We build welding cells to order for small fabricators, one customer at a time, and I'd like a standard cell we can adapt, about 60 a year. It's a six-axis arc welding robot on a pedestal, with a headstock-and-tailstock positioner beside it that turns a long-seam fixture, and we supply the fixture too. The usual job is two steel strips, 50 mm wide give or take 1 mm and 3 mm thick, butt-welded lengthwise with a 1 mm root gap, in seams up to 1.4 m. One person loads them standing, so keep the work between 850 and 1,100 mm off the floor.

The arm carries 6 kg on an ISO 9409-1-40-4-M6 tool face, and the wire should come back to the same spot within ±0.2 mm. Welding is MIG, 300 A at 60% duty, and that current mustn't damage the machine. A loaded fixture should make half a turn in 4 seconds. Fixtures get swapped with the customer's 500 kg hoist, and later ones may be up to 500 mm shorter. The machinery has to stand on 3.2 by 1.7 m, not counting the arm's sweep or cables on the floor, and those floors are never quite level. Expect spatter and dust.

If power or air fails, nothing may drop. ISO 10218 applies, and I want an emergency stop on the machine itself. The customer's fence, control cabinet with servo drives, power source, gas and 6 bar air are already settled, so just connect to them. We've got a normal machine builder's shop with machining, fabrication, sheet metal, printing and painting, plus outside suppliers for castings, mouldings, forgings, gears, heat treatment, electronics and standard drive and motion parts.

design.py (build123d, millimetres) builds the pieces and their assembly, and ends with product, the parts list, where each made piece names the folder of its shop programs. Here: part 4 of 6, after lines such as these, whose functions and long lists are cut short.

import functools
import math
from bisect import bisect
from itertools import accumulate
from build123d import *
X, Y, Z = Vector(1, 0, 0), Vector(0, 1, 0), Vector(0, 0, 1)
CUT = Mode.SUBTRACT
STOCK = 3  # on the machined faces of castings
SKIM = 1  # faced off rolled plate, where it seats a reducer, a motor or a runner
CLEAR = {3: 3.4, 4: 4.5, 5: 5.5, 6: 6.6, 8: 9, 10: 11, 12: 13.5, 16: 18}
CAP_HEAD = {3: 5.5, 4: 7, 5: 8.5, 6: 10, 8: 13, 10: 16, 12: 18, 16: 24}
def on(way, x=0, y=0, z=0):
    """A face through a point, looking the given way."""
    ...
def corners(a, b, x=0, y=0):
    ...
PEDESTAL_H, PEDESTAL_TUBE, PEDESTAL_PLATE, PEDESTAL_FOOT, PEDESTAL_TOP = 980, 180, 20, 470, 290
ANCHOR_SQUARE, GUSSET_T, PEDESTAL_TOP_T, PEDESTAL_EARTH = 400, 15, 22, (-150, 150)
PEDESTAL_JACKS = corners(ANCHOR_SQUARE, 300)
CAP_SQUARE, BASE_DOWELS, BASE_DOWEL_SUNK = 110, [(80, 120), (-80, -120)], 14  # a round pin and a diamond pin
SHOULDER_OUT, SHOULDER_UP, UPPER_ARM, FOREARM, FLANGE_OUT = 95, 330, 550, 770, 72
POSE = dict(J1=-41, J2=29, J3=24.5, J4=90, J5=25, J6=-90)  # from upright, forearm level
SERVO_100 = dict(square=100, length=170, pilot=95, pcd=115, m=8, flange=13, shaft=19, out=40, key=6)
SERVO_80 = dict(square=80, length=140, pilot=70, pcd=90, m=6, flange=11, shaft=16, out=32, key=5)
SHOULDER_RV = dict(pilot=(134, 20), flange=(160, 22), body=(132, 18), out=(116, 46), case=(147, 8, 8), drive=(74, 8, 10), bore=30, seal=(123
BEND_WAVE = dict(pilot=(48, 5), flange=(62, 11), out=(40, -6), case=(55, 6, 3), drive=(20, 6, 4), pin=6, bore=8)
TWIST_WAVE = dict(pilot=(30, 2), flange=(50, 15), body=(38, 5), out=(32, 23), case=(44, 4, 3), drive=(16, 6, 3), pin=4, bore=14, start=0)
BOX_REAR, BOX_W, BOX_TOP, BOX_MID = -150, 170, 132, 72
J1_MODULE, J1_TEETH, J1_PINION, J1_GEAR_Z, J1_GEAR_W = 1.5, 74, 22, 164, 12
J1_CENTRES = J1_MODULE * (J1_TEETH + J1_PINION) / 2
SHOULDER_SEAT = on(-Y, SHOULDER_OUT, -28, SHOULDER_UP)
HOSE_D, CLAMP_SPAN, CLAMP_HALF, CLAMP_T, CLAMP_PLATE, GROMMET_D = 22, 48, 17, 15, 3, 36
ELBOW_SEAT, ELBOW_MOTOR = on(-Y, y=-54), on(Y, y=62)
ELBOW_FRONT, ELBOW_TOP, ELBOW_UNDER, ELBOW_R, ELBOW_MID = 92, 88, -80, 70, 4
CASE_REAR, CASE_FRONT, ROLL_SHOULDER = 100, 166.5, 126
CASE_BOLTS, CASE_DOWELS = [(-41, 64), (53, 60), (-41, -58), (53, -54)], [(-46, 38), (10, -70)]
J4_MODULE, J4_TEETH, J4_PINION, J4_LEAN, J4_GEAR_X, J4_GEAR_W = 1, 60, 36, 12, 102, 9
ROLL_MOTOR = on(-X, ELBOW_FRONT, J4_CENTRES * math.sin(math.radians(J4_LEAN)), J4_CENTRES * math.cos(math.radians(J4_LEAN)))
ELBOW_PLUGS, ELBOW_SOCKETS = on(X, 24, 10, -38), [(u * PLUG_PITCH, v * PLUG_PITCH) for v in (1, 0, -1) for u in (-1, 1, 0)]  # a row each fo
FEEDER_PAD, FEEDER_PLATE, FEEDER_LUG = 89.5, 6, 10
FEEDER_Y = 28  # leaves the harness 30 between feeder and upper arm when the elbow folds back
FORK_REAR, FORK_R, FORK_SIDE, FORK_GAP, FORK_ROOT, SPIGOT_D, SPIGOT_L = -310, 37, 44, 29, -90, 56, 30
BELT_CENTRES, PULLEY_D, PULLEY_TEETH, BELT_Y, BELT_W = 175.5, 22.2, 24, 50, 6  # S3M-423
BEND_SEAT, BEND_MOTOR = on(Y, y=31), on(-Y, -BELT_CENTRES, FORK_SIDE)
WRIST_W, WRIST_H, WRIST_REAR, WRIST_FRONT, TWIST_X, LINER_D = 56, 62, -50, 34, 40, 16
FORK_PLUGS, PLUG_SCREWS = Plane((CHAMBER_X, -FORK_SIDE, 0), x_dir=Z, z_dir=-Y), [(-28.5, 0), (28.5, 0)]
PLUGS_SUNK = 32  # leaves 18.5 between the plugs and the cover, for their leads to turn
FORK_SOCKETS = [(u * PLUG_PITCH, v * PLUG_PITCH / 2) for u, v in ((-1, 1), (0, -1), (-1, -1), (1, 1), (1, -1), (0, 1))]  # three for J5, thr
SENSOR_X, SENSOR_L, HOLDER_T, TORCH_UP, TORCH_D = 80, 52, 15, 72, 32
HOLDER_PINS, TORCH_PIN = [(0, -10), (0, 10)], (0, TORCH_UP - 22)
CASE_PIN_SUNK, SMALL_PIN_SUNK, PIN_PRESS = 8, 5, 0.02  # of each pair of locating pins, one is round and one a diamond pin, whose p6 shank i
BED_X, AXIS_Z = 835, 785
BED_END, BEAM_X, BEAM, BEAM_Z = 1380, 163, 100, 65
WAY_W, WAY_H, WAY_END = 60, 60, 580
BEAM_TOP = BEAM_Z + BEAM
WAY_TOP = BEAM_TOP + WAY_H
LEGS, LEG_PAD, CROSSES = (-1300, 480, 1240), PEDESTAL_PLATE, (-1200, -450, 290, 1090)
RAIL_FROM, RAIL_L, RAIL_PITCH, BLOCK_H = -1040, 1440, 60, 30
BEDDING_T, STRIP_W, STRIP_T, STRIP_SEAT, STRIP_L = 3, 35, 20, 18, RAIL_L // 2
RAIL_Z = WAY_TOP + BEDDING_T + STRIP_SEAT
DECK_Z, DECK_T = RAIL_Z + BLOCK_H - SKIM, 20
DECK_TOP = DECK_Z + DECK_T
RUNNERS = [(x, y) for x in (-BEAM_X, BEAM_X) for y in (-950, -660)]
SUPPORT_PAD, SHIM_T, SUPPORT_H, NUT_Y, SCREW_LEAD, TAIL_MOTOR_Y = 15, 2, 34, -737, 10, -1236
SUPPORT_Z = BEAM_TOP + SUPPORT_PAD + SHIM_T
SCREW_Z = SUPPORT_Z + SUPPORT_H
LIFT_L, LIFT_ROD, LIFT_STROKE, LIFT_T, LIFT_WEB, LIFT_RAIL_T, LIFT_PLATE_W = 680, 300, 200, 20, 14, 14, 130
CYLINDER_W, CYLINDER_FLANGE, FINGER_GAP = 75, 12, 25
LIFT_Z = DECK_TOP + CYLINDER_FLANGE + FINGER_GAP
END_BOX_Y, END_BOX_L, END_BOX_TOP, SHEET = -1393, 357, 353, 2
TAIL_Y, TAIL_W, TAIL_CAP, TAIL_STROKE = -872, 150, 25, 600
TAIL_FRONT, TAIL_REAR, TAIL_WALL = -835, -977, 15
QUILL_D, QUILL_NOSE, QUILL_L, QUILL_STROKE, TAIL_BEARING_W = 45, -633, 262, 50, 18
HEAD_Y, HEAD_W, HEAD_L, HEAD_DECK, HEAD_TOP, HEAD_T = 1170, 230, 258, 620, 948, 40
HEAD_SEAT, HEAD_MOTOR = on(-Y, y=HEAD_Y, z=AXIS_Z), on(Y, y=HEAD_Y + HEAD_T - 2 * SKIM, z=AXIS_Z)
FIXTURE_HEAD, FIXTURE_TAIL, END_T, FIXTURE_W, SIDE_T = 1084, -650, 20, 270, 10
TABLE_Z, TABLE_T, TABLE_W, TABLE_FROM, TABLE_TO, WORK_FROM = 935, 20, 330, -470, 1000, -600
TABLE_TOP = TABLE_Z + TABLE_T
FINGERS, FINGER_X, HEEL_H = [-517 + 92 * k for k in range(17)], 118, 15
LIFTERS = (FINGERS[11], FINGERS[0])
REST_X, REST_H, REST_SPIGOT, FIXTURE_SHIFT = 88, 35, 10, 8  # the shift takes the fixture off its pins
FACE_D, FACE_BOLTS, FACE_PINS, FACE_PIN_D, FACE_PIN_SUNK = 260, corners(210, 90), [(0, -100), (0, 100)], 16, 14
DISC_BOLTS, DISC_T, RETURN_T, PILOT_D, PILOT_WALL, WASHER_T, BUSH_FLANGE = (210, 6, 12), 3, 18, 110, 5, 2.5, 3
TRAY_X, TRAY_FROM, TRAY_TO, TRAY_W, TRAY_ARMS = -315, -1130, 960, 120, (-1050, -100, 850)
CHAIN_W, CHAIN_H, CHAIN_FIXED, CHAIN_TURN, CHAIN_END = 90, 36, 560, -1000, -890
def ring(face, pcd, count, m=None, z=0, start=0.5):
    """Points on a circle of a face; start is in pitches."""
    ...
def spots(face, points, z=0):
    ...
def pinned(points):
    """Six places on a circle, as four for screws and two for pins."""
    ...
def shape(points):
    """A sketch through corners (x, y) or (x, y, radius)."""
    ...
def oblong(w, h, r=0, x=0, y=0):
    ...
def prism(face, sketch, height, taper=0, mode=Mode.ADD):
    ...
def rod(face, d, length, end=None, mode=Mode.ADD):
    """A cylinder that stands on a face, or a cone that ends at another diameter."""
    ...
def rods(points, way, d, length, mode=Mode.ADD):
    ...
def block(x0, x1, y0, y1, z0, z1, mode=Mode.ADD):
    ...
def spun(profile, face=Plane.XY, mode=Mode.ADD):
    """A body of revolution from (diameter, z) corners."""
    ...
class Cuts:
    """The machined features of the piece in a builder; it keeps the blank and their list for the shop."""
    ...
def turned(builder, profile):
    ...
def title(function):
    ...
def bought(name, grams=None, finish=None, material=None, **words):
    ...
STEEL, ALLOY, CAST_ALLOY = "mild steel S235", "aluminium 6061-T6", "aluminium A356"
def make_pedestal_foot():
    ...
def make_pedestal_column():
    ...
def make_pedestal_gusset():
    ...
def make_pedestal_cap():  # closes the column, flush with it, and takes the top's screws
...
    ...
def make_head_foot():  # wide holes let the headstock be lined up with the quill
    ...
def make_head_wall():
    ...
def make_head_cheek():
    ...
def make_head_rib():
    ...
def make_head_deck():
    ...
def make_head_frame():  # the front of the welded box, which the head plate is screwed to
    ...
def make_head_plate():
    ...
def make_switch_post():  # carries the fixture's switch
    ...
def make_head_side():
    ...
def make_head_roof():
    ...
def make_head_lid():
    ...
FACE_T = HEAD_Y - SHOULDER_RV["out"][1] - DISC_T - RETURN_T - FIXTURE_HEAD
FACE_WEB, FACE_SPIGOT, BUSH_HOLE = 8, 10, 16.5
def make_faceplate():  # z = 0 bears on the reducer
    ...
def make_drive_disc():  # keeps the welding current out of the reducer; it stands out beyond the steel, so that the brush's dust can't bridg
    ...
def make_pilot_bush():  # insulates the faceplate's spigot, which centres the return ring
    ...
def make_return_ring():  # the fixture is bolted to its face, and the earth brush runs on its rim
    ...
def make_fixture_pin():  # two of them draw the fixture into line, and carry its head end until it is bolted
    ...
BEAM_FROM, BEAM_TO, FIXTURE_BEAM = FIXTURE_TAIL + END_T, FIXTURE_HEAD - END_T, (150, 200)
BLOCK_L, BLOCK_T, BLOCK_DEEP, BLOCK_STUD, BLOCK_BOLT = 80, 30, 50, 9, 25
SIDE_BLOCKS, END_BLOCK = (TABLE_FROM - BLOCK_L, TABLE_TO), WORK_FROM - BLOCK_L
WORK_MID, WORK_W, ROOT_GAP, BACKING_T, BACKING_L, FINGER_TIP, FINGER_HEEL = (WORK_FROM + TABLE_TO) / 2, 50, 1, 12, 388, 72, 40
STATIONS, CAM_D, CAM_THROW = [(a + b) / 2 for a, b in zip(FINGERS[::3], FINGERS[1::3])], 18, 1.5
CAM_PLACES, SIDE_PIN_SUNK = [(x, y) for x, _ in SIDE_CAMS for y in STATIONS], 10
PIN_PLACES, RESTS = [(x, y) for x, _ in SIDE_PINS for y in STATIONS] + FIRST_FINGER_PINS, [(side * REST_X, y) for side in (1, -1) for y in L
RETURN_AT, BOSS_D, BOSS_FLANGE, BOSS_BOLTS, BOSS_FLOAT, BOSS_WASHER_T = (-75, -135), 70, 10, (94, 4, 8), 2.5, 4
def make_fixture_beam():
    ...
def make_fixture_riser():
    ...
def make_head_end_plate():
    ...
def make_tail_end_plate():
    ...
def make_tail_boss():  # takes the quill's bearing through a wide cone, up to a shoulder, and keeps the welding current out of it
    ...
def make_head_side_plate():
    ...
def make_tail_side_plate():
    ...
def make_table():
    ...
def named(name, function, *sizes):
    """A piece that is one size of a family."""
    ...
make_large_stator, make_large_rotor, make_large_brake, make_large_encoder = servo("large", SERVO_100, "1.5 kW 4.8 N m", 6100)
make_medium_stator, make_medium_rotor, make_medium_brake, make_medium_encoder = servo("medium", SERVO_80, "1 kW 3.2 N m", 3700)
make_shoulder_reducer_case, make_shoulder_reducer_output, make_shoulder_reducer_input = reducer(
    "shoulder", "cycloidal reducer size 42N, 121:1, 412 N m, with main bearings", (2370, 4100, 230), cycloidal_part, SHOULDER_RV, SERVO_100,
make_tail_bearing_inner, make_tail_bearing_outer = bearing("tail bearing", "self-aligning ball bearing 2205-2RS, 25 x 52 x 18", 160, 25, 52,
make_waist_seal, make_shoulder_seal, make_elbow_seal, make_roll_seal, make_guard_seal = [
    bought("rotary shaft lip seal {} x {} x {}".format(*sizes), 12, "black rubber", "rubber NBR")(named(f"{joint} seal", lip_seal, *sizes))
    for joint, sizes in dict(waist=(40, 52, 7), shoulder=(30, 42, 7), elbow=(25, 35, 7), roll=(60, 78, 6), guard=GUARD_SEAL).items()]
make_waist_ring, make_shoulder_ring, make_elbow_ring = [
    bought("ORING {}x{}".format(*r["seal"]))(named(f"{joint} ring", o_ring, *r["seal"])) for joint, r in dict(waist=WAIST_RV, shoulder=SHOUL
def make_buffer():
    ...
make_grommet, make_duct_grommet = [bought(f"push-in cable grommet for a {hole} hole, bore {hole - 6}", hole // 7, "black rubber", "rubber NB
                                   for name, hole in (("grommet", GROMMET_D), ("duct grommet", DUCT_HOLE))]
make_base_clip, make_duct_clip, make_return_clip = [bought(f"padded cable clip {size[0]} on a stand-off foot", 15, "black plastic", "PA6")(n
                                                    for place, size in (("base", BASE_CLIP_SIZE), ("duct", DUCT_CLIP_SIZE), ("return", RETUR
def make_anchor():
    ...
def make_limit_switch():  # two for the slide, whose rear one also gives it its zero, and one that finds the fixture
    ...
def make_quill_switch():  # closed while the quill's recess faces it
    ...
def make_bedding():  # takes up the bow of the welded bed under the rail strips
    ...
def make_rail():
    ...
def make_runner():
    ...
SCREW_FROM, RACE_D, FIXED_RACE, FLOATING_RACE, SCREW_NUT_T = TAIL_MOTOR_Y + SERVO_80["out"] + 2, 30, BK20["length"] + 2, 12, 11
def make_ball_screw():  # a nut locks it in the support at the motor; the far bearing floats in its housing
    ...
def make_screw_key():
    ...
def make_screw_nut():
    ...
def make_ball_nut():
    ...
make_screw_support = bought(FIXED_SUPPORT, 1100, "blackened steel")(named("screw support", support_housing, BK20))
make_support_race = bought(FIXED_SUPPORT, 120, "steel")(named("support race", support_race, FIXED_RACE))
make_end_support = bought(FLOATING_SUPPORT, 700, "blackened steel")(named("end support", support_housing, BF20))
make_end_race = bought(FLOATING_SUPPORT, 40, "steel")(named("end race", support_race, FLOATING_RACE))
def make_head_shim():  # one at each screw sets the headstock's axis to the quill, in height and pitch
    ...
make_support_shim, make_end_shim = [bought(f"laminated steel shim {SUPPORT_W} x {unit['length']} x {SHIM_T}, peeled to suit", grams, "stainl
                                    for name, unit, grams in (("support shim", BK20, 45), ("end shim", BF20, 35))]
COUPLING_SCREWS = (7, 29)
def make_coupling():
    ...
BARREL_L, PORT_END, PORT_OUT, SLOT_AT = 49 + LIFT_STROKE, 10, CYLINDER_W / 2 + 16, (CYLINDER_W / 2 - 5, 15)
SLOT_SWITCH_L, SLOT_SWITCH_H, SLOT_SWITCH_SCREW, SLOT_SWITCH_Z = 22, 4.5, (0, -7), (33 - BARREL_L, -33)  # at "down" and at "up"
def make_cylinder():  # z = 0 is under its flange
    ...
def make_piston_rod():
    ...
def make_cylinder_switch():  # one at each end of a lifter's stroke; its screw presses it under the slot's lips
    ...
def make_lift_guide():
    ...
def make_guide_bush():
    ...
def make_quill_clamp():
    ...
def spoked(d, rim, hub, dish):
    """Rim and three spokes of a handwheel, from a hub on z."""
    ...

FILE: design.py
@bought("spoked handwheel 125 with handle, bore 16", 620, "chrome")
def make_handwheel():
    with BuildPart() as p:
        rod(Plane.XY, 36, WHEEL_HUB + 2)
        spoked(125, 15, 36, 42)
        spun([(0, 44), (6, 44), (6, 51), (10, 51), (15, 80, 20), (13, 94, 4), (0, 94)], on(Z, 0, -55))
        rod(Plane.XY, 16, WHEEL_HUB + 2, mode=CUT)
        cuts = Cuts(p)
        cuts.tapped([(0, 18, WHEEL_HUB / 2 - END_PLAY)], Y, 6, 11, through=True)
        return cuts.done()


def clamp_wheel(stud, out):
    with BuildPart() as p:
        cuts = turned(p, [(0, -stud), (8, -stud), (8, out), (17, out), (17, out + 32), (0, out + 32)])
        spoked(63, 8, 17, out + 42)
        cuts.thread(8, (0, 0, out), (0, 0, -stud), True)
        return cuts.done()


make_stop_wheel = bought("spoked handwheel 63 on an M8 x 90 stud", 130, "chrome")(named("stop wheel", clamp_wheel, BLOCK_L, 10))
make_return_wheel = bought("spoked handwheel 63 on an M8 x 20 stud", 100, "chrome")(named("return wheel", clamp_wheel, 20, 0))  # takes a hand welder's lead, for tacking at a standstill


def lug(width, t, barrel):
    with BuildPart() as p:
        prism(Plane.XY, oblong(width, 24 + width / 2, 6, 0, width / 4 - 12), t)
        rod(on(-Y, 0, -20, barrel / 2), barrel, 24)
        rod(Plane.XY, 8.4, t, mode=CUT)
    return p.part


make_return_lug = bought("copper cable lug 50 mm2, hole 8", 30, "copper")(named("return lug", lug, 20, 4, 14))
make_earth_lug = bought("copper cable lug 16 mm2, hole 8", 9, "copper")(named("earth lug", lug, 15, 2, 8))
BRUSH, SHOE_OUT = "rotary welding earth 400 A: a copper-graphite shoe 80 x 12, sprung with 30 N in an insulated holder, with shunt and M8 terminal", BRUSH_AT.origin.Y - SHOE_Y


def shoe_block(play=0.0, mode=Mode.ADD):
    a, b = SHOE[0] / 2 + play, SHOE[1] / 2 + play
    block(-a, a, BRUSH_UNDER + 20, -100, SHOE_OUT - b, SHOE_OUT + b, mode)


@bought(BRUSH, 900, "brass")
def make_earth_brush():  # drawn about the turning axis
    with BuildPart() as p:
        top = -FACE_D / 2 - 10
        prism(Plane.XY, oblong(140, 24, 4, 0, BRUSH_BOLTS[0][1]), BRUSH_FOOT)
        block(-20, 20, top - 24, top, 0, SHOE_OUT)
        block(-46, 46, BRUSH_UNDER, top, SHOE_OUT - 12, SHOE_OUT + 8)
        shoe_block(0.04, CUT)
        rods(spots(Plane.XY, BRUSH_BOLTS), Z, CLEAR[8], BRUSH_FOOT, CUT)
        cuts = Cuts(p)
        cuts.tapped([(BRUSH_TERMINAL.origin.X, BRUSH_UNDER, SHOE_OUT)], -Y, 8, 14)
        return cuts.done()


@bought(BRUSH, 180, "copper")
def make_brush_shoe():
    with BuildPart() as p:
        shoe_block()
        rod(Plane.XY, FACE_D, 2 * SHOE_OUT, mode=CUT)
    return p.part


@bought("eccentric side clamp: a hardened cam 18, 1.5 off centre, on an M8 stud with locking patch, key 6", 30, "blackened steel")
def make_side_cam():  # drawn at the middle of its throw; it takes strips from 48.5 to 51.5 wide
    with BuildPart() as p:
        top = HEEL_H - 0.5
        rod(on(Z, z=-11), 8, 12)
        rod(on(Z, 0, CAM_THROW, 0.5), CAM_D, top - 0.5)
        with BuildSketch(on(Z, z=top)):
            RegularPolygon(3, 6, major_radius=False)
        extrude(amount=-6, mode=CUT)
        cuts = Cuts(p)
        cuts.thread(8, (0, 0, 0), (0, 0, -11), True)
        return cuts.done()


@bought("steel strip 50 x 3, the work", 1880, "steel", STEEL, prop=True)
def make_work_strip():
    with BuildPart() as p:
        block(-WORK_W / 2, WORK_W / 2, 0, TABLE_TO - WORK_FROM, 0, HEEL_H - BACKING_T)
    return p.part


SWITCH_GLANDS = (21, -21, -61)


@bought("junction box 145 x 100 x 50 with terminals and glands, IP65", 380, "white plastic")
def make_junction_box():
    with BuildPart() as p:
        prism(Plane.XY, oblong(140, 100, 6), 36)
        prism(on(Z, z=36), oblong(143, 103, 7), 14, taper=3)
        prism(Plane.XY, oblong(24, 130, 5), 4)
        rods([(x, 49, 20) for x in (-42, 42)], Y, 20, 18)
        rods([(x, 49, 20) for x in SWITCH_GLANDS], Y, 15, 18)
        rods(spots(Plane.XY, JUNCTION_BOLTS), Z, CLEAR[5], 4, CUT)
    return p.part


STOP_BUTTON = "emergency stop button in a box 68 x 68 x 50 with gland, IP65, latching, two break contacts"


@bought(STOP_BUTTON, 160, "#e0c020 plastic")
def make_stop_button():
    with BuildPart() as p:
        prism(Plane.XY, oblong(66, 66, 6), 32)
        prism(on(Z, z=32), oblong(68, 68, 7), 18, taper=3)
        for x, y in STOP_BUTTON_BOLTS:
            prism(Plane.XY, oblong(16, 24, 4, x, math.copysign(38, y)), 4)
        rod(on(-Y, 0, -32, 18), 18, 16)
        rods(spots(Plane.XY, STOP_BUTTON_BOLTS), Z, CLEAR[5], 4, CUT)
    return p.part


@bought(STOP_BUTTON, 30, "#c0281e plastic")
def make_stop_knob():
    with BuildPart() as p:
        spun([(0, 50), (28, 50), (28, 66), (40, 68), (40, 80, 6), (0, 80)])
    return p.part


@bought("air filter-regulator and lubricator G1/4 with gauge and lockable dump valve, on a bracket", 650, "#b8c4cc paint")
def make_air_filter():
    with BuildPart() as p:
        prism(Plane.XY, oblong(60, 50, 4, 0, 12), 3)
        block(-48, 48, -18, 16, 3, 46)
        for x in (-25, 25):
            spun([(0, 0), (38, 0), (38, 66, 12), (10, 66), (10, 78), (0, 78)], on(-Y, x, -17, 25))
        rod(on(Y, -25, 15, 33), 22, 4)
        rod(on(Z, -25, 0, 45), 34, 18)
        rods([(-62, 0, 25), (47, 0, 25)], X, 15, 15)
        rod(on(Z, 30, 0, 45), 16, 10)
        rods(spots(Plane.XY, FILTER_BOLTS), Z, CLEAR[5], 3, CUT)
    return p.part


VALVE_OUTLETS, VALVE_OUT = (21, 7, -7, -21), 38


@bought("block of two solenoid valves 5/3, spring-centred with the air supply shut off, G1/4, 24 V 2 W, with silencers and one common plug", 520, "#c8ccc8 paint")
def make_valve():  # one for each lifter; without current it feeds nothing, and the cylinders' check valves hold the load
    with BuildPart() as p:
        block(-27, 27, -30, 30, 0, 24)
        for x, y in corners(26, 88):
            block(x - 11, x + 11, y - 14, y + 14, 1, 28)
        rods([(-VALVE_OUT, y, 12) for y in VALVE_OUTLETS] + [(VALVE_OUT - 12, 9, 12)], X, 12, 12)
        rods(spots(Plane.XY, VALVE_BOLTS), Z, CLEAR[4], 24, CUT)
    return p.part


CHAIN = "nylon cable chain 36 x 90, pitch 50, with end brackets"


@bought(CHAIN, 1900, "#20262c plastic", "PA6")
def make_cable_chain():
    with BuildPart() as p:
        low, high, half = SHEET + CHAIN_H / 2, DECK_Z - CHAIN_H / 2, CHAIN_W / 2
        radius = (high - low) / 2
        run, turn, top = CHAIN_FIXED - CHAIN_TURN, math.pi * radius, CHAIN_END - CHAIN_TURN

        def band(r):
            return shape([(CHAIN_FIXED, low + radius - r), (CHAIN_FIXED, low + radius), (CHAIN_END, low + radius), (CHAIN_END, low + radius + r), (CHAIN_TURN - r, low + radius + r, r - 0.01), (CHAIN_TURN - r, low + radius - r, r - 0.01)])

        def link(s):
            angle = min(max(s - run, 0) / radius, math.pi)
            y = CHAIN_TURN - radius * math.sin(angle) + max(run - s, 0) + max(s - run - turn, 0)
            return Pos(0, y, low + radius - radius * math.cos(angle)) * Rot(-math.degrees(angle), 0, 0)

        sides = band(radius + CHAIN_H / 2) - band(radius - CHAIN_H / 2)
        for x in (-half, half - 8):
            prism(Plane.YZ.offset(x), sides.face(), 8)
        links = [link(s) for s in range(12, int(run + turn + top) - 8, 50)]
        with Locations(*[at * Pos(0, 0, side * (CHAIN_H / 2 - 3)) for at in links for side in (1, -1)]):
            Box(CHAIN_W - 8, 22, 4)
        with Locations(*[at * Pos(side * half, 0, 0) * Rot(0, 90, 0) for at in links for side in (1, -1)]):
            Cylinder(7, 3)
        block(-half - 9, half + 9, CHAIN_FIXED - 6, CHAIN_FIXED + 30, SHEET + CHAIN_PAD, SHEET + CHAIN_PAD + 4)
        rods(spots(Plane.XY, CHAIN_FEET, SHEET + CHAIN_PAD), Z, CLEAR[4], 4, CUT)
    return p.part


@bought(CHAIN, 40, "#20262c plastic", "PA6")
def make_chain_end():
    with BuildPart() as p:
        half = CHAIN_W / 2
        block(-half, half, CHAIN_END, CHAIN_END + 30, DECK_Z - CHAIN_H, DECK_Z)
        block(8 - half, half - 8, CHAIN_END, CHAIN_END + 30, DECK_Z - CHAIN_H, DECK_Z - 10, CUT)
        cuts = Cuts(p)
        cuts.tapped([(x, CHAIN_END + 15, DECK_Z) for x in CHAIN_BOLTS], Z, 5, 10, through=True)
        return cuts.done()


# ---------------------------------------------------------------- bought: screws and pins
def screw_shape(standard, m, length):
    with BuildPart() as p:
        top, key = {"ISO4762": m, "ISO7380": 0.55 * m}.get(standard, 0), {3: 2.5, 4: 3, 5: 4, 6: 5, 8: 6, 10: 8, 12: 10, 16: 14}[m]
        head = {"ISO4762": [(m, 0), (CAP_HEAD[m], 0), (CAP_HEAD[m], 0.9 * m), (CAP_HEAD[m] - 0.2 * m, m)], "ISO7380": [(m, 0), (1.85 * m, 0), (1.75 * m, 0.2 * m), (0.9 * m, top)],
                "ISO10642": [(m, -0.62 * m), (2.24 * m, 0)], "ISO4026": [(m, 0)]}[standard]
        spun([(0, -length), (m, -length), *head, (0, top)])
        with BuildSketch(on(Z, z=top)):
            RegularPolygon(key / 2 if standard == "ISO4762" else 0.28 * m, 6, major_radius=False)
        extrude(amount=-0.45 * m, mode=CUT)
    return p.part


@functools.cache
def screw(kind, m, length):
    standard = {"screw": "ISO4762", "button screw": "ISO7380", "sunk screw": "ISO10642", "set screw": "ISO4026"}[kind]
    return bought(f"{standard} M{m}x{length}")(named(f"{kind} {m}x{length}", screw_shape, standard, m, length))


@bought("low-head socket screw DIN 6912, M10 x 45", 31, "blackened steel")
def make_low_screw():  # beside a rest, where its head must stay clear of the lifter's rail
    with BuildPart() as p:
        cuts = turned(p, [(0, -45), (10, -45), (10, 0), (CAP_HEAD[10], 0), (CAP_HEAD[10], 6.5, 0.8), (0, 6.5)])
        with BuildSketch(on(Z, z=6.5)):
            RegularPolygon(4, 6, major_radius=False)
        extrude(amount=-4, mode=CUT)
        cuts.thread(10, (0, 0, 0), (0, 0, -45), True)
        return cuts.done()


def thin_nut(m, flats, t):
    with BuildPart() as p:
        with BuildSketch():
            RegularPolygon(flats / 2, 6, major_radius=False)
            Circle(m / 2, mode=CUT)
        extrude(amount=t)
    return p.part


make_lock_nut = bought("ISO4035 M6")(named("lock nut", thin_nut, 6, 10, 3))
make_switch_nut = bought("ISO4035 M8x1")(named("switch nut", thin_nut, 8, 13, 4))
make_rest_nut = bought("ISO4035 M12")(named("rest nut", thin_nut, 12, 18, 6))


@bought("insulating shoulder bush for M12, 16 x 24, flange 30 x 3", 6, "#3a3028 plastic", "phenolic laminate")
def make_shoulder_bush():
    with BuildPart() as p:
        spun([(12.2, -24), (16, -24), (16, 0), (30, 0), (30, BUSH_FLANGE), (12.2, BUSH_FLANGE)])
    return p.part


def washer(bore, outside, t):
    with BuildPart() as p:
        spun([(bore, 0), (outside, 0), (outside, t), (bore, t)])
    return p.part


make_washer = bought("ISO7089 M12")(named("washer", washer, 13, 24, WASHER_T))
make_small_washer = bought("ISO7089 M6")(named("small washer", washer, 6.4, 12, 1.6))
make_boss_washer = bought("thick hardened washer DIN 6340, 8.4 x 23 x 4", 11, "zinc steel")(named("boss washer", washer, 8.4, 23, BOSS_WASHER_T))
make_head_washer = bought("thick hardened washer DIN 6340, 13 x 35 x 5", 32, "zinc steel")(named("head washer", washer, 13, 35, HEAD_WASHER_T))
make_toothed_washer = bought("toothed lock washer DIN 6797, 8.4 x 15 x 0.8", 1, "zinc steel")(named("toothed washer", washer, 8.4, 15, 0.8))
make_wide_washer = bought("wide washer ISO 7093, 10.5 x 30 x 2.5", 12, "zinc steel")(named("wide washer", washer, 10.5, 30, 2.5))


def dowel(d, length):
    with BuildPart() as p:
        spun([(0, 0), (0.8 * d, 0), (d, 0.1 * d), (d, length - 0.1 * d), (0.8 * d, length), (0, length)])
    return p.part


make_long_dowel, make_short_dowel, make_small_dowel, make_base_dowel, make_side_pin = [bought("ISO2338 {}x{}".format(*sizes))(named(name, dowel, *sizes)) for name, sizes in {
    "long dowel": (6, 24), "short dowel": (6, 12), "small dowel": (4, 10), "base dowel": (10, 30), "side pin": (6, 35)}.items()]


def diamond_pin(d, shank, head, play):
    """A round shank, and a head that is relieved along x: it bears on two lands, and leaves the distance to its round partner free"""
    with BuildPart() as p:
        top, across, land, tight = shank + head, d - play, d / 8, d + PIN_PRESS
        spun([(0, 0), (0.8 * d, 0), (tight, 0.1 * d), (tight, shank), (across, shank), (across, top - 0.1 * d), (0.8 * d, top), (0, top)])
        for side in (1, -1):
            prism(on(Z, z=shank), shape([(side * d, -d / 2), (side * d, d / 2), (side * land, d / 2), (side * 0.4 * d, 0), (side * land, -d / 2)]), head, mode=CUT)
    return p.part


make_base_pin, make_hanger_pin, make_case_pin, make_bend_pin, make_small_pin = [
    bought(f"diamond dowel pin, hardened and ground: shank {d} p6 x {shank:g}, relieved head {d - play:g} x {head:g}", grams, "steel")(named(name, diamond_pin, d, shank, head, play))
    for name, d, shank, head, play, grams in (("base pin", 10, BASE_DOWEL_SUNK, 16, 0.04, 15), ("hanger pin", 6, HANGER_DOWEL_SUNK, 10, 0.02, 5), ("case pin", 6, CASE_PIN_SUNK, 16, 0.02, 4),
                                              ("bend pin", BEND_WAVE["pin"], BEND_WALL_T, 7.5, 0.02, 2), ("small pin", 4, SMALL_PIN_SUNK, 5, 0.02, 1))]


# ---------------------------------------------------------------- the links, and what goes on them
BODIES, JOINS, COUNT, PLACED = {"frame": []}, [], {}, {}
BENCHES = {"cell": []}  # the steps of the cell, and of each group that is built aside
bench = ["cell"]


def lift_in(group, into, way, travel):
    move = {"path": way} if travel is None else {"from": way, "travel": travel}
    BENCHES.setdefault(into, []).extend([{"group": group, "steps": BENCHES.pop(group)}, {"put": ["@" + group], **move}])
    bench[0] = into


class Link:
    """A body and its own coordinates. put() places copies on it, in the order of assembly."""

    def __init__(self, body, place):
        self.body, self.place = body, place
        BODIES.setdefault(body, [])

    def point(self, *p):
        return [round(v, 3) for v in (self.place * Pos(*p)).position]

    def way(self, v):
        return [round(c, 6) for c in (self.place * Pos(Vector(v))).position - self.place.position]

    def put(self, make, at=Plane.XY, way=None, travel=150, aside=None, same=False, then=None, step=None, onward=None, **joins):
        """at: a face or several. aside: start or go on with that group. same: in one step with the piece before.
        then: (group to go into, way, travel) closes this group. onward: a second move, from the copy's place."""
        name, copies = title(make), []
        bench[0] = aside or bench[0]
        steps = BENCHES.setdefault(bench[0], [])
        for k, face in enumerate(at if isinstance(at, list) else [at]):
            COUNT[name] = COUNT.get(name, 0) + 1
            copy, solid = f"{name}-{COUNT[name]}", Part(make().wrapped.Moved((self.place * face.location).wrapped))
            box = solid.bounding_box(optimal=False)
            for kind, others in joins.items():
                for other in others if isinstance(others, tuple) else (others,):
                    JOINS.extend([copy, n, kind] for n, b in PLACED[title(other)] if min(*(b.max - box.min), *(box.max - b.min)) > -0.2)
            PLACED.setdefault(name, []).append((copy, box))
            BODIES[self.body].append(copy)
            out = way or face.z_dir
            move = step or ({"path": [self.way(out * travel), self.way(onward(face.origin))]} if onward else {"from": self.way(out), "travel": travel})
            if same or k and all(steps[-1].get(word) == value for word, value in move.items()):
                steps[-1]["put"].append(copy)
            else:
                steps.append({"put": [copy], **move})
            copies.append(solid)
        if then:
            lift_in(bench[0], then[0], self.way(then[1]) if then[2] else [self.way(v) for v in then[1]], then[2])
        return copies

    def screws(self, m, length, points, way, kind="screw", **words):
        return self.put(screw(kind, m, length), [on(way, *p) for p in points], travel=length + 4, **words)


def spin(face, degrees):
    """The face, turned about its normal."""
    return Plane(face.location * Rot(0, 0, degrees))


if __name__ == "__main__":
    floor, bed = Link("frame", Location()), Link("frame", Pos(BED_X, 0, 0))
    base = Link("frame", Pos(0, 0, PEDESTAL_H))
    turret = Link("turret", base.place * Rot(0, 0, POSE["J1"]))
    arm = Link("upper arm", turret.place * Pos(SHOULDER_OUT, 0, SHOULDER_UP) * Rot(0, POSE["J2"], 0))
    elbow = Link("elbow", arm.place * Pos(0, 0, UPPER_ARM) * Rot(0, POSE["J3"], 0))
    forearm = Link("forearm", elbow.place * Rot(POSE["J4"], 0, 0))
    fork = Link("forearm", forearm.place * Pos(FOREARM, 0, 0))
    wrist = Link("wrist", fork.place * Rot(0, POSE["J5"], 0))
    tool = Link("tool", wrist.place * Rot(POSE["J6"], 0, 0))
    j1_gear, j1_rotor, j2_rotor = [Link(name, turret.place) for name in ("J1 gear", "J1 rotor", "J2 rotor")]
    j3_rotor, j4_gear, j4_rotor = [Link(name, elbow.place) for name in ("J3 rotor", "J4 gear", "J4 rotor")]
    j5_pulley, j5_rotor, j6_rotor = Link("J5 pulley", fork.place), Link("J5 rotor", fork.place), Link("J6 rotor", wrist.place)
    fixture, head_rotor, carriage, slide_rotor, quill, quill_wheel, quill_clamp, roller, far_lift, near_lift = [
        Link(name, bed.place) for name in ("fixture", "head rotor", "carriage", "slide rotor", "quill", "quill wheel", "quill clamp", "tail roller", "far lifter", "near lifter")]

    sides = (1, -1)
    gussets = [Plane(Rot(0, 0, turn) * Pos(PEDESTAL_TUBE / 2, GUSSET_T / 2, PEDESTAL_PLATE) * Plane.XZ.location) for turn in range(0, 360, 90)]
    rear_plate = Plane((BOX_REAR - 3, 0, 0), x_dir=Y, z_dir=X)
    board = Plane((BOX_REAR + STANDOFF, *BOARD_AT), x_dir=Y, z_dir=X)
    j2_face, j3_face = on(-Y, y=SHOULDER_SEAT.origin.Y), on(-Y, y=ELBOW_SEAT.origin.Y, z=UPPER_ARM)
    j4_rotor_face, roll_plate = spin(ROLL_MOTOR, -3), Plane.YZ.offset(ELBOW_FRONT)
    bend_plate, twist_seat, twist_motor = on(Y, -BELT_CENTRES, BEND_MOTOR.origin.Y), on(X, TWIST_X), on(-X, WRIST_FRONT)
    belt_covers = [on(Y * side, y=side * FORK_SIDE) for side in sides]
    feeder, holder, elbow_motor = on(Z, y=FEEDER_Y, z=FEEDER_PAD + FEEDER_PLATE), on(X, SENSOR_X + SENSOR_L), spin(ELBOW_MOTOR, 90)
    waist_pinion, roll_pinion = spin(on(Z, y=J1_CENTRES, z=J1_GEAR_Z - 0.5), 90), j4_rotor_face.offset(ELBOW_FRONT - J4_GEAR_X - J4_GEAR_W)
    hub_screw = lambda face, hub, width: (spots(face, [(-hub[0] / 2, 0)], width + hub[1] / 2), -face.x_dir)
    head_foot = on(Z, y=HEAD_FOOT_Y, z=HEAD_FOOT)
    earths = [spin(on(Z, *PEDESTAL_EARTH, PEDESTAL_PLATE), 180), spin(on(Z, *spots(head_foot, [BED_EARTH])[0]), 180)]
    clamp_halves = lambda face: [Plane(face.from_local_coords((0, s * CLAMP_T / 2, CLAMP_HALF * (1 - s))), x_dir=face.x_dir, z_dir=face.y_dir * -s) for s in sides]
    clamp_screws = lambda face: spots(face, [(s * CLAMP_SPAN / 2, 0) for s in sides], 2 * CLAMP_HALF + CLAMP_PLATE)
    across = lambda x, y, z: Plane((x, y, z), x_dir=Y, z_dir=X)
    slide_motor, nut_face, faceplate = on(-Y, y=TAIL_MOTOR_Y, z=SCREW_Z), on(Y, y=NUT_Y, z=SCREW_Z), HEAD_SEAT.offset(SHOULDER_RV["out"][1])
    sleeve, wheel, tail_plate = on(Y, y=TAIL_FRONT, z=AXIS_Z), on(-Y, y=TAIL_REAR - THRUST_CAP_T - END_PLAY, z=AXIS_Z), on(-Y, y=FIXTURE_TAIL + END_T, z=AXIS_Z)
    cylinders, head_plate = [cylinder_faces(y, DECK_TOP) for y in LIFTERS], HEAD_SEAT.offset(SKIM - HEAD_T)
    switches = [face.shift_origin(face.from_local_coords(SWITCH_AT)) for face in SLIDE_STOPS]
    thrust_cap, slot_switches = on(-Y, y=TAIL_REAR, z=AXIS_Z), [[on(-X, *pair[1].from_local_coords((*SLOT_AT, z))) for z in SLOT_SWITCH_Z] for pair in cylinders]
    head_end, boss, fixed_race = on(-Y, y=FIXTURE_HEAD, z=AXIS_Z), tail_plate.offset(END_T), on(Y, y=SUPPORT_Y[0], z=SCREW_Z)
    faces = lambda face, points, z=0: [on(face.z_dir, *q) for q in spots(face, points, z)]
    elbow_sockets, fork_sockets = faces(ELBOW_PLUGS, ELBOW_SOCKETS), faces(FORK_PLUGS, FORK_SOCKETS, -PLUGS_SUNK)
    flange_floor = on(X, FLANGE_OUT - FLANGE_T + FLANGE_WEB)
    twist_screws, (twist_pin, _) = pinned(ring(flange_floor, *TWIST_WAVE["drive"]))
    base_pins, hanger_pins = spots(Plane.XY, BASE_DOWELS, PEDESTAL_H - BASE_DOWEL_SUNK), spots(HANGER_SEAT, HANGER_DOWELS, -HANGER_DOWEL_SUNK)

    case_pins, plate_pins = spots(Plane.YZ, CASE_DOWELS, CASE_REAR + CASE_PIN_SUNK), spots(Plane.YZ, TWIST_PLATE_PINS, WRIST_FRONT - SMALL_PIN_SUNK)
    holder_pins = spots(holder, HOLDER_PINS, SMALL_PIN_SUNK)
    relieved = lambda at, partner, way: Plane(at, x_dir=partner - at, z_dir=way)  # a diamond pin's reliefs look toward its round partner
    lift_top, side_x, stud_z = LIFT_Z + LIFT_T, FIXTURE_W / 2 + SIDE_T, TABLE_TOP + HEEL_H - BLOCK_STUD
    ribs = lambda y: [Plane((x + 3, y - 5, lift_top), x_dir=-Y, z_dir=-X) for x in (-230, 0, 230)]
    studs = [on(-Y, s * (side_x + BLOCK_T / 2), SIDE_BLOCKS[0], stud_z) for s in sides] + [on(-Y, 0, END_BLOCK, TABLE_TOP + BLOCK_T / 2)]
    return_at, disc_bolts = faces(tail_plate, [RETURN_AT], END_T)[0], lambda out: [on(Y, *q) for q in ring(faceplate, *DISC_BOLTS, z=-3 - out, start=0)]
    fingers = lambda places, up=0: [spin(on(Z, s * FINGER_X, y, TABLE_TOP + HEEL_H + up), 90 - 90 * s) for s in sides for y in places]
    plain_fingers = [y for y in FINGERS if y not in LIFTERS]

    assembly = Compound(children=[
        # the weldments
        *floor.put(make_pedestal_foot),  # Pedestal foot
        *floor.put(make_pedestal_column, on(Z, z=PEDESTAL_PLATE), weld=make_pedestal_foot),  # Pedestal column
        *floor.put(make_pedestal_gusset, gussets, Z, 950, weld=(make_pedestal_foot, make_pedestal_column)),  # Pedestal gusset
        *floor.put(make_pedestal_cap, on(Z, z=PEDESTAL_H - PEDESTAL_TOP_T - PEDESTAL_PLATE), weld=make_pedestal_column),  # Pedestal cap
        *bed.put(make_bed_beam, [on(Y, s * BEAM_X, -BED_END, BEAM_Z + BEAM / 2) for s in sides], Z, aside="bed"),  # Bed beam
        *bed.put(make_cross_beam, [across(BEAM / 2 - BEAM_X, y, BEAM_Z + BEAM / 2) for y in CROSSES], Z, weld=make_bed_beam),  # Cross beam
        *bed.put(make_bed_leg, [on(Z, s * BEAM_X, y, LEG_PAD) for s in sides for y in LEGS], -Z, weld=make_bed_beam),  # Bed leg
        *bed.put(make_leg_pad, [spin(on(Z, s * BEAM_X, y), 90 - 90 * s) for s in sides for y in LEGS], -Z, weld=make_bed_leg),  # Leg pad
        *bed.put(make_tray_arm, [on(-Y, y=y + TRAY_ARM_T / 2) for y in TRAY_ARMS], -Z, weld=make_bed_beam),  # Tray arm
        *bed.put(make_way_beam, [on(Y, s * BEAM_X, -BED_END, BEAM_TOP + WAY_H / 2) for s in sides], Z, weld=make_bed_beam),  # Way beam
        *bed.put(make_slide_motor_plate, slide_motor.offset(-12), Z, weld=make_cross_beam),  # Slide motor plate
        *bed.put(make_slide_stop, [face.offset(-SLIDE_STOP_T) for face in SLIDE_STOPS], Z, weld=make_way_beam),  # Slide stop
        *bed.put(make_support_pad, on(Z, 0, SUPPORT_Y[0], BEAM_TOP), weld=make_cross_beam),  # Support pad
        *bed.put(make_end_pad, on(Z, 0, SUPPORT_Y[1], BEAM_TOP), weld=make_cross_beam),  # End pad
        *bed.put(make_lifter_spacer, [on(Y, s * BEAM_X, LIFTERS[0] - 50, (WAY_TOP + DECK_Z) / 2) for s in sides], Z, weld=make_way_beam),  # Lifter spacer
        *bed.put(make_lifter_plate, on(Z, 0, LIFTERS[0], DECK_Z), weld=make_lifter_spacer),  # Lifter plate
        *bed.put(make_head_pad, [on(Z, s * BEAM_X, HEAD_FOOT_Y, BEAM_TOP) for s in sides], weld=make_bed_beam, then=("cell", Z, 1000)),  # Head pad
        *bed.put(make_head_shim, [spin(at, 0 if at.origin.X > 0 else 180) for at in faces(head_foot, HEAD_BOLTS, -HEAD_SOLE - HEAD_SHIM_T)], travel=30),  # Head shim
        *bed.put(make_head_foot, head_foot.offset(-HEAD_SOLE), aside="headstock"),  # Head foot
        *bed.put(make_head_wall, on(Y, 0, HEAD_Y, (HEAD_FOOT + HEAD_DECK - 15) / 2), Z, 450, weld=make_head_foot),  # Head wall
        *bed.put(make_head_cheek, [across(x, HEAD_Y + HEAD_WALL, HEAD_FOOT) for x in (-HEAD_W / 2, HEAD_W / 2 - 12)], Z, 450, weld=(make_head_foot, make_head_wall)),  # Head cheek
        *bed.put(make_head_rib, [across(x - 6, HEAD_Y, HEAD_FOOT) for x in (-100, 0, 100)], Z, 450, weld=(make_head_foot, make_head_wall)),  # Head rib
        *bed.put(make_head_deck, on(Z, 0, HEAD_Y + HEAD_L / 2, HEAD_DECK - 15), weld=(make_head_wall, make_head_cheek)),  # Head deck
        *bed.put(make_head_frame, head_plate.offset(-HEAD_WALL), Z, 350, weld=make_head_deck),  # Head frame
        *bed.put(make_head_side, [across(x, HEAD_BACK - HEAD_BOX_L, HEAD_DECK) for x in (-HEAD_W / 2, HEAD_W / 2 - HEAD_SIDE)], Z, 350, weld=(make_head_deck, make_head_frame)),  # Head side
        *bed.put(make_head_roof, on(Z, 0, HEAD_BACK - HEAD_BOX_L / 2, HEAD_TOP - HEAD_SIDE), weld=(make_head_side, make_head_frame), then=("cell", Z, 300)),  # Head roof
        *bed.put(make_head_washer, faces(head_foot, HEAD_BOLTS), travel=30),  # Head washer
        *bed.screws(12, 40, spots(head_foot, HEAD_BOLTS, HEAD_WASHER_T), Z),  # Screw 12x40
        *floor.screws(12, 30, [(x, y, 30) for x, y in PEDESTAL_JACKS], Z, "set screw"),  # Set screw 12x30
        *floor.put(make_anchor, [on(Z, x, y) for x, y in corners(ANCHOR_SQUARE, ANCHOR_SQUARE)]),  # Anchor
        *bed.screws(12, 30, [(s * (BEAM_X + JACK_AT[0]), y + s * JACK_AT[1], 30) for s in sides for y in LEGS], Z, "set screw"),  # Set screw 12x30
        *bed.put(make_anchor, [on(Z, s * (BEAM_X + ANCHOR_OUT), y) for s in sides for y in LEGS], travel=50),  # Anchor
        *floor.put(make_earth_lug, earths[0], travel=30),  # Earth lug
        *floor.put(make_toothed_washer, earths[0].offset(2), travel=30),  # Toothed washer
        *floor.screws(8, 16, [earths[0].offset(2.8).origin], Z),  # Screw 8x16
        *bed.put(make_earth_lug, earths[1], travel=30),  # Earth lug
        *bed.put(make_toothed_washer, earths[1].offset(2), travel=30),  # Toothed washer
        *bed.screws(8, 16, [earths[1].offset(2.8).origin], Z),  # Screw 8x16
        *floor.put(make_pedestal_top, on(Z, z=PEDESTAL_H - PEDESTAL_TOP_T)),  # Pedestal top
        *floor.screws(16, 45, spots(Plane.XY, corners(CAP_SQUARE, CAP_SQUARE), PEDESTAL_H + STOCK), Z),  # Screw 16x45
        *floor.put(make_base_dowel, on(Z, *base_pins[0]), travel=30, press=make_pedestal_top),  # Base dowel
        *floor.put(make_base_pin, relieved(base_pins[1], base_pins[0], Z), travel=30, press=make_pedestal_top),  # Base pin
        # headstock drive
        *bed.put(make_head_plate, head_plate),  # Head plate
        *bed.screws(12, 60, spots(head_plate, HEAD_PLATE_BOLTS, HEAD_T), -Y),  # Screw 12x60
        *bed.put(make_shoulder_seal, HEAD_SEAT.offset(-27.1), press=make_head_plate),  # Shoulder seal
        *bed.put(make_shoulder_ring, HEAD_SEAT.offset(-19.3)),  # Shoulder ring
        *bed.put(make_shoulder_reducer_case, HEAD_SEAT),  # Shoulder reducer case
        *fixture.put(make_shoulder_reducer_output, HEAD_SEAT, same=True),  # Shoulder reducer output
        *head_rotor.put(make_shoulder_reducer_input, HEAD_SEAT, same=True),  # Shoulder reducer input
        *bed.screws(8, 35, ring(HEAD_SEAT, *SHOULDER_RV["case"], z=22), -Y),  # Screw 8x35
        *bed.put(make_grommet, on(Z, 0, DECK_GROMMET_Y, HEAD_DECK), travel=20, onward=lambda p: Y * 200, press=make_head_deck),  # Grommet
        *bed.screws(6, 10, spots(HEAD_MOTOR, SHOULDER_PORTS), Y, "set screw", onward=lambda p: Y * 250),  # Set screw 6x10
        *bed.put(make_large_stator, HEAD_MOTOR, travel=300),  # Large stator
        *bed.put(make_large_brake, HEAD_MOTOR, same=True),  # Large brake
        *bed.put(make_large_encoder, HEAD_MOTOR, same=True),  # Large encoder
        *head_rotor.put(make_large_rotor, HEAD_MOTOR, same=True),  # Large rotor
        *bed.screws(8, 22, ring(HEAD_MOTOR, SERVO_100["pcd"], 4, z=SERVO_100["flange"]), Y),  # Screw 8x22
        *bed.put(make_head_lid, on(-Y, y=HEAD_BACK + SHEET), Y),  # Head lid
        *bed.screws(5, 10, [(x, HEAD_BACK + SHEET, z) for x, z in LID_SCREWS], Y, "button screw"),  # Button screw 5x10
        *bed.put(make_stop_button, HEAD_STOP_AT),  # Stop button
        *bed.put(make_stop_knob, HEAD_STOP_AT, same=True),  # Stop knob
        *bed.screws(5, 10, spots(HEAD_STOP_AT, STOP_BUTTON_BOLTS, 4), X),  # Screw 5x10
        *fixture.put(make_faceplate, faceplate, aside="faceplate"),  # Faceplate
        *fixture.put(make_pilot_bush, faceplate.offset(FACE_T), travel=30, glue=make_faceplate),  # Pilot bush
        *fixture.put(make_drive_disc, faceplate.offset(FACE_T), travel=30),  # Drive disc
        *fixture.put(make_return_ring, head_end.offset(-RETURN_T), travel=30),  # Return ring
        *fixture.put(make_shoulder_bush, disc_bolts(0), travel=30),  # Shoulder bush
        *fixture.put(make_washer, disc_bolts(BUSH_FLANGE), travel=30),  # Washer
        *fixture.put(screw("screw", 12, 45), disc_bolts(BUSH_FLANGE + WASHER_T), travel=50),  # Screw 12x45
        *fixture.put(make_fixture_pin, faces(head_end, FACE_PINS), travel=30, press=make_return_ring, then=("cell", -Y, 150)),  # Fixture pin
        *fixture.screws(10, 25, ring(faceplate, *SHOULDER_RV["drive"], z=FACE_WEB), -Y, onward=lambda p: Y * -50),  # Screw 10x25
        *bed.put(make_earth_brush, BRUSH_AT, -Z, 12, onward=lambda p: Y * -200),  # Earth brush
        *bed.put(make_brush_shoe, BRUSH_AT, same=True),  # Brush shoe
        *bed.screws(8, 25, spots(BRUSH_AT, BRUSH_BOLTS, BRUSH_FOOT), -Y),  # Screw 8x25
        *bed.put(make_return_lug, BRUSH_TERMINAL, travel=30),  # Return lug
        *bed.put(make_toothed_washer, BRUSH_TERMINAL.offset(4), travel=30),  # Toothed washer
        *bed.screws(8, 16, [BRUSH_TERMINAL.offset(4.8).origin], -Z),  # Screw 8x16
        *bed.put(make_return_clip, RETURN_CLIP, travel=40),  # Return clip
        *bed.screws(5, 12, [clip_screw(RETURN_CLIP, RETURN_CLIP_SIZE, 3)], X),  # Screw 5x12
        *bed.put(make_switch_post, SWITCH_POST_AT),  # Switch post
        *bed.screws(6, 60, spots(SWITCH_POST_AT, SWITCH_POST_BOLTS, SWITCH_POST_L), -Y),  # Screw 6x60
        *bed.put(make_limit_switch, spin(FIXTURE_SWITCH, 90)),  # Limit switch
        *bed.screws(4, 12, spots(FIXTURE_SWITCH, [(v, 0) for v in SWITCH_SCREWS], 4), -Y),  # Screw 4x12
        # rails, ball screw and far lifter
        *bed.put(make_bedding, [on(Z, s * BEAM_X, RAIL_FROM, WAY_TOP) for s in sides], step={"in_place": "poured"}, glue=make_way_beam),  # Bedding
        *bed.put(make_rail_strip, [on(Z, s * BEAM_X, RAIL_FROM + STRIPS[0], WAY_TOP + BEDDING_T) for s in sides]),  # Rail strip
        *bed.put(make_rail_strip, [on(Z, s * BEAM_X, RAIL_FROM + STRIPS[1], WAY_TOP + BEDDING_T) for s in sides]),  # Rail strip
        *bed.screws(6, 20, [(s * BEAM_X, RAIL_FROM + y + v, RAIL_Z - 7) for s in sides for y in STRIPS for v in STRIP_SCREWS], Z),  # Screw 6x20
        *bed.put(make_rail, [on(Z, s * BEAM_X, RAIL_FROM, RAIL_Z) for s in sides]),  # Rail
        *bed.screws(5, 20, [(s * BEAM_X, RAIL_FROM + y, RAIL_Z + 9) for s in sides for y in RAIL_SCREWS], Z),  # Screw 5x20
        *carriage.put(make_runner, [on(Z, x, y, RAIL_Z) for x, y in RUNNERS[1::2]], -Y, 450),  # Runner
        *carriage.put(make_runner, [on(Z, x, y, RAIL_Z) for x, y in RUNNERS[::2]], -Y, 150),  # Runner
        *bed.put(make_limit_switch, switches, travel=20, onward=lambda p: Z * 150),  # Limit switch
        *bed.put(screw("screw", 4, 12), [at for face in switches for at in faces(face, [(0, v) for v in SWITCH_SCREWS], 4)], travel=50, onward=lambda p: Z * 150),  # Screw 4x12
        *bed.put(make_buffer, [at for face in SLIDE_STOPS for at in faces(face, SLIDE_BUFFERS)], travel=20),  # Buffer
        *bed.put(make_support_shim, on(Z, 0, SUPPORT_Y[0], BEAM_TOP + SUPPORT_PAD)),  # Support shim
        *bed.put(make_end_shim, on(Z, 0, SUPPORT_Y[1], BEAM_TOP + SUPPORT_PAD)),  # End shim
        *slide_rotor.put(make_ball_screw, on(Y, y=SCREW_FROM, z=SCREW_Z), aside="ball screw"),  # Ball screw
        *carriage.put(make_ball_nut, nut_face, same=True),  # Ball nut
        *carriage.put(make_nut_hanger, Plane((0, NUT_Y - NUT_HANGER_T, SCREW_Z), x_dir=-X, z_dir=Y), -Y, 480),  # Nut hanger
        *carriage.screws(6, 20, ring(nut_face, *NUT_BOLTS, z=10), Y),  # Screw 6x20
        *bed.put(make_screw_support, on(Z, 0, SUPPORT_Y[0], SUPPORT_Z), -Y),  # Screw support
        *slide_rotor.put(make_support_race, fixed_race, same=True),  # Support race
        *slide_rotor.put(make_screw_nut, on(-Y, *fixed_race.offset(-FIXED_RACE / 2).origin), travel=50),  # Screw nut
        *slide_rotor.put(make_screw_key, on(Y, y=SCREW_FROM, z=SCREW_Z), X, 30, press=make_ball_screw),  # Screw key
        *bed.put(make_end_support, on(Z, 0, SUPPORT_Y[1], SUPPORT_Z), Y),  # End support
        *slide_rotor.put(make_end_race, on(Y, y=SUPPORT_Y[1], z=SCREW_Z), same=True, press=make_ball_screw),  # End race
        *slide_rotor.put(make_coupling, on(Y, y=SCREW_FROM - 17, z=SCREW_Z), -Y),  # Coupling
        *slide_rotor.screws(5, 12, [(0, SCREW_FROM - 17 + COUPLING_SCREWS[1], SCREW_Z + 20)], Z, "set screw", then=("cell", Z, 300)),  # Set screw 5x12
        *bed.screws(8, 55, [(u, y + v, SUPPORT_Z + SUPPORT_SEAT) for unit, y in zip((BK20, BF20), SUPPORT_Y) for u, v in unit["holes"]], Z),  # Screw 8x55
        *bed.put(make_medium_stator, slide_motor, travel=200),  # Medium stator
        *bed.put(make_medium_brake, slide_motor, same=True),  # Medium brake
        *bed.put(make_medium_encoder, slide_motor, same=True),  # Medium encoder
        *slide_rotor.put(make_medium_rotor, slide_motor, same=True),  # Medium rotor
        *bed.screws(6, 20, ring(slide_motor, SERVO_80["pcd"], 4, z=SERVO_80["flange"]), -Y),  # Screw 6x20
        *slide_rotor.screws(5, 12, [(0, SCREW_FROM - 17 + COUPLING_SCREWS[0], SCREW_Z + 20)], Z, "set screw"),  # Set screw 5x12
        *bed.put(make_cylinder, cylinders[0][0], X),  # Cylinder
        *far_lift.put(make_piston_rod, cylinders[0][0], same=True),  # Piston rod
        *bed.put(make_cylinder, cylinders[0][1], -X),  # Cylinder
        *far_lift.put(make_piston_rod, cylinders[0][1], same=True),  # Piston rod
        *bed.screws(8, 30, cylinder_bolts(LIFTERS[0], DECK_TOP + CYLINDER_FLANGE), Z, "sunk screw"),  # Sunk screw 8x30
        *bed.put(make_cylinder_switch, slot_switches[0][1], -Z, BARREL_L - 20, onward=lambda p: X * -50),  # Cylinder switch
        *bed.put(make_cylinder_switch, slot_switches[0][0], -Z, 46, onward=lambda p: X * -50),  # Cylinder switch
        *bed.screws(3, 4, [face.from_local_coords((*SLOT_SWITCH_SCREW, 4)) for face in slot_switches[0]], -X, "set screw"),  # Set screw 3x4
        *bed.put(make_guide_bush, guide_faces(LIFTERS[0], DECK_TOP), travel=60),  # Guide bush
        *bed.screws(5, 16, bush_bolts(LIFTERS[0], DECK_TOP + 3), Z),  # Screw 5x16
        *far_lift.put(make_lift_bar, across(-LIFT_L / 2, LIFTERS[0], LIFT_Z + LIFT_T / 2), Z, aside="far lift beam"),  # Lift bar
        *far_lift.put(make_lift_web, across(-LIFT_WEB_L / 2, LIFTERS[0], lift_top + LIFT_WEB / 2), Z, weld=make_lift_bar),  # Lift web
        *far_lift.put(make_lift_rib, ribs(LIFTERS[0]), Z, weld=(make_lift_bar, make_lift_web)),  # Lift rib
        *far_lift.put(make_lift_rail, across(-LIFT_L / 2, LIFTERS[0], lift_top + LIFT_WEB + LIFT_RAIL_T / 2), Z, weld=make_lift_web),  # Lift rail
        *far_lift.put(make_lift_guide, guide_faces(LIFTERS[0], LIFT_Z), -Z, 30, then=("cell", Z, GUIDE_L)),  # Lift guide
        *far_lift.put(screw("screw", 10, 35), cylinder_faces(LIFTERS[0], lift_top), travel=70),  # Screw 10x35
        *bed.put(make_chain_tray, on(Z, TRAY_X, TRAY_FROM), aside="tray"),  # Chain tray
        *bed.put(make_chain_pad, on(Z, TRAY_X, z=SHEET), weld=make_chain_tray, then=("cell", -X, 150)),  # Chain pad
        *bed.screws(6, 12, [(TRAY_EDGE - SHEET, y, TRAY_SCREW_Z) for y in TRAY_ARMS], -X, "button screw", onward=lambda p: Z * 200),  # Button screw 6x12
        *bed.put(make_cable_chain, on(Z, TRAY_X), -Y, 1800),  # Cable chain
        *carriage.put(make_chain_end, on(Z, TRAY_X), same=True),  # Chain end
        *bed.screws(4, 8, spots(on(Z, TRAY_X), CHAIN_FEET, SHEET + CHAIN_PAD + 4), Z),  # Screw 4x8
        # the fixture's bare weldment, which stays in the hoist until the quill is in
        *fixture.put(make_fixture_beam, on(Y, y=BEAM_FROM, z=AXIS_Z), aside="fixture"),  # Fixture beam
        *fixture.put(make_head_end_plate, head_end, Y, weld=make_fixture_beam),  # Head end plate
        *fixture.put(make_tail_end_plate, tail_plate, weld=make_fixture_beam),  # Tail end plate
        *fixture.put(make_fixture_riser, on(Y, y=FIXTURE_TAIL, z=(TABLE_Z + AXIS_Z + FIXTURE_BEAM[1] / 2) / 2), Z, weld=make_fixture_beam),  # Fixture riser
        *fixture.put(make_table, on(Z, z=TABLE_Z), weld=(make_fixture_riser, make_head_end_plate)),  # Table
        *fixture.put(make_head_side_plate, across(-side_x, FIXTURE_HEAD, AXIS_Z), -X, weld=(make_table, make_head_end_plate)),  # Head side plate
        *fixture.put(make_head_side_plate, across(FIXTURE_W / 2, FIXTURE_HEAD, AXIS_Z), weld=(make_table, make_head_end_plate)),  # Head side plate
        *fixture.put(make_tail_side_plate, across(-side_x, FIXTURE_TAIL, AXIS_Z), -X, weld=(make_table, make_tail_end_plate)),  # Tail side plate
        *fixture.put(make_tail_side_plate, across(FIXTURE_W / 2, FIXTURE_TAIL, AXIS_Z), weld=(make_table, make_tail_end_plate)),  # Tail side plate
        *fixture.put(make_tail_boss, boss),  # Tail boss
        *fixture.put(make_boss_washer, [on(-Y, *q) for q in ring(boss, *BOSS_BOLTS, z=BOSS_FLANGE)], travel=30),  # Boss washer
        *fixture.screws(8, 25, ring(boss, *BOSS_BOLTS, z=BOSS_FLANGE + BOSS_WASHER_T), -Y),  # Screw 8x25
        *fixture.put(make_side_pin, faces(Plane.XY, PIN_PLACES, TABLE_TOP - SIDE_PIN_SUNK), travel=30, press=make_table, then=("cell", [Y * -FIXTURE_SHIFT, Z * 500], None)),  # Side pin
        *fixture.put(make_washer, faces(head_end, FACE_BOLTS, END_T), travel=40, onward=lambda p: Vector(0, -200, -320)),  # Washer
        *fixture.put(screw("screw", 12, 35), faces(head_end, FACE_BOLTS, END_T + WASHER_T), travel=50, onward=lambda p: Vector(0, -200, -320)),  # Screw 12x35
        # tailstock
        *carriage.put(make_carriage, on(Z, z=DECK_Z), aside="tailstock"),  # Carriage
        *carriage.put(make_tail_foot, on(Z, 0, TAIL_Y, DECK_TOP), aside="tail stand"),  # Tail foot
        *carriage.put(make_tail_column, on(Z, 0, TAIL_Y, COLUMN_FOOT), weld=make_tail_foot),  # Tail column
        *carriage.put(make_tail_cap, on(Z, 0, TAIL_Y, TAIL_UNDER - TAIL_CAP), weld=make_tail_column),  # Tail cap
        *carriage.put(make_tail_shell, on(Y, 0, TAIL_REAR + TAIL_WALL, AXIS_Z), Z, weld=make_tail_cap),  # Tail shell
        *carriage.put(make_tail_front, sleeve.offset(-TAIL_WALL), weld=(make_tail_shell, make_tail_cap)),  # Tail front
        *carriage.put(make_tail_rear, on(Y, y=TAIL_REAR, z=AXIS_Z), -Y, weld=make_tail_shell, then=("tailstock", Z, 100)),  # Tail rear
        *carriage.screws(10, 35, spots(on(Z, y=TAIL_Y), TAIL_FOOT_BOLTS, COLUMN_FOOT), Z),  # Screw 10x35
        *carriage.screws(6, 8, [(-TAIL_W / 2, TAIL_REAR + TAIL_WALL + s, TAIL_UNDER + 18) for s in OIL_HOLES], -X),  # Screw 6x8
        *quill_wheel.put(make_quill_screw, on(Y, y=TAIL_REAR, z=AXIS_Z), travel=220),  # Quill screw
        *carriage.put(make_thrust_cap, thrust_cap),  # Thrust cap
        *carriage.screws(6, 25, ring(thrust_cap, *THRUST_CAP_BOLTS, z=THRUST_CAP_T), -Y, "sunk screw"),  # Sunk screw 6x25
        *quill_wheel.put(make_handwheel, wheel),  # Handwheel
        *quill_wheel.screws(6, 10, [(0, TAIL_REAR - THRUST_CAP_T - WHEEL_HUB / 2, AXIS_Z + 17)], Z, "set screw"),  # Set screw 6x10
        *carriage.put(make_quill_sleeve, sleeve, aside="sleeve"),  # Quill sleeve
        *carriage.put(make_quill_switch, QUILL_SWITCH, travel=30),  # Quill switch
        *carriage.put(make_switch_nut, spin(on(-X, -45, KEY_Y, AXIS_Z), 90), travel=40, then=("tailstock", Y, 150)),  # Switch nut
        *carriage.screws(6, 25, ring(sleeve, *SLEEVE_BOLTS, z=SLEEVE_FLANGE), Y),  # Screw 6x25
        *quill.put(make_quill, on(Y, y=QUILL_NOSE, z=AXIS_Z)),  # Quill
        *carriage.screws(6, 30, [(50, KEY_Y, AXIS_Z)], X, "set screw"),  # Set screw 6x30

        *carriage.put(make_lock_nut, on(X, 45, KEY_Y, AXIS_Z)),  # Lock nut
        *quill_clamp.put(make_quill_clamp, on(Z, 0, KEY_Y, AXIS_Z + (QUILL_D - 0.05) / 2), travel=60),  # Quill clamp
        *quill.put(make_tail_bearing_inner, on(Y, y=QUILL_NOSE - TAIL_BEARING_W, z=AXIS_Z), press=make_quill),  # Tail bearing inner
        *roller.put(make_tail_bearing_outer, on(Y, y=QUILL_NOSE - TAIL_BEARING_W, z=AXIS_Z), same=True),  # Tail bearing outer
        *quill.put(make_wide_washer, on(Y, y=QUILL_NOSE, z=AXIS_Z), travel=30),  # Wide washer
        *quill.screws(10, 16, [(0, QUILL_NOSE + 2.5, AXIS_Z)], Y, "button screw"),  # Button screw 10x16
        *carriage.put(make_junction_box, JUNCTION_AT),  # Junction box
        *carriage.screws(5, 10, spots(JUNCTION_AT, JUNCTION_BOLTS, 4), -X),  # Screw 5x10
        *carriage.put(make_stop_button, STOP_BUTTON_AT),  # Stop button
        *carriage.put(make_stop_knob, STOP_BUTTON_AT, same=True),  # Stop knob
        *carriage.screws(5, 10, spots(STOP_BUTTON_AT, STOP_BUTTON_BOLTS, 4), X),  # Screw 5x10
        *carriage.put(make_air_filter, FILTER_AT),  # Air filter
        *carriage.screws(5, 10, spots(FILTER_AT, FILTER_BOLTS, 3), -Y),  # Screw 5x10
        *carriage.put(make_valve, VALVE_AT),  # Valve
        *carriage.screws(4, 30, spots(VALVE_AT, VALVE_BOLTS, 24), -Y),  # Screw 4x30
        *carriage.put(make_cylinder, cylinders[1][0], X),  # Cylinder
        *near_lift.put(make_piston_rod, cylinders[1][0], same=True),  # Piston rod
        *carriage.put(make_cylinder, cylinders[1][1], -X),  # Cylinder
        *near_lift.put(make_piston_rod, cylinders[1][1], same=True),  # Piston rod
        *carriage.screws(8, 30, cylinder_bolts(LIFTERS[1], DECK_TOP + CYLINDER_FLANGE), Z, "sunk screw"),  # Sunk screw 8x30
        *carriage.put(make_cylinder_switch, slot_switches[1][1], -Z, BARREL_L - 20, onward=lambda p: X * -50),  # Cylinder switch
        *carriage.put(make_cylinder_switch, slot_switches[1][0], -Z, 46, onward=lambda p: X * -50),  # Cylinder switch
        *carriage.screws(3, 4, [face.from_local_coords((*SLOT_SWITCH_SCREW, 4)) for face in slot_switches[1]], -X, "set screw"),  # Set screw 3x4
        *carriage.put(make_guide_bush, guide_faces(LIFTERS[1], DECK_TOP), travel=60),  # Guide bush
        *carriage.screws(5, 16, bush_bolts(LIFTERS[1], DECK_TOP + 3), Z),  # Screw 5x16
        *near_lift.put(make_lift_bar, across(-LIFT_L / 2, LIFTERS[1], LIFT_Z + LIFT_T / 2), Z, aside="near lift beam"),  # Lift bar
        *near_lift.put(make_lift_web, across(-LIFT_WEB_L / 2, LIFTERS[1], lift_top + LIFT_WEB / 2), Z, weld=make_lift_bar),  # Lift web
        *near_lift.put(make_lift_rib, ribs(LIFTERS[1]), Z, weld=(make_lift_bar, make_lift_web)),  # Lift rib
        *near_lift.put(make_lift_rail, across(-LIFT_L / 2, LIFTERS[1], lift_top + LIFT_WEB + LIFT_RAIL_T / 2), Z, weld=make_lift_web),  # Lift rail
        *near_lift.put(make_lift_guide, guide_faces(LIFTERS[1], LIFT_Z), -Z, 30, then=("tailstock", Z, GUIDE_L)),  # Lift guide
        *near_lift.put(screw("screw", 10, 35), cylinder_faces(LIFTERS[1], lift_top), travel=70, then=("cell", [Y * -50, Z * 5, Y * -165, Z * 230, Y * -130, Z * 600], None)),  # Screw 10x35
        *carriage.screws(5, 25, spots(Plane.XY, [q for x, y in RUNNERS for q in corners(*RUNNER_BOLTS, x, y)], DECK_TOP), Z),  # Screw 5x25
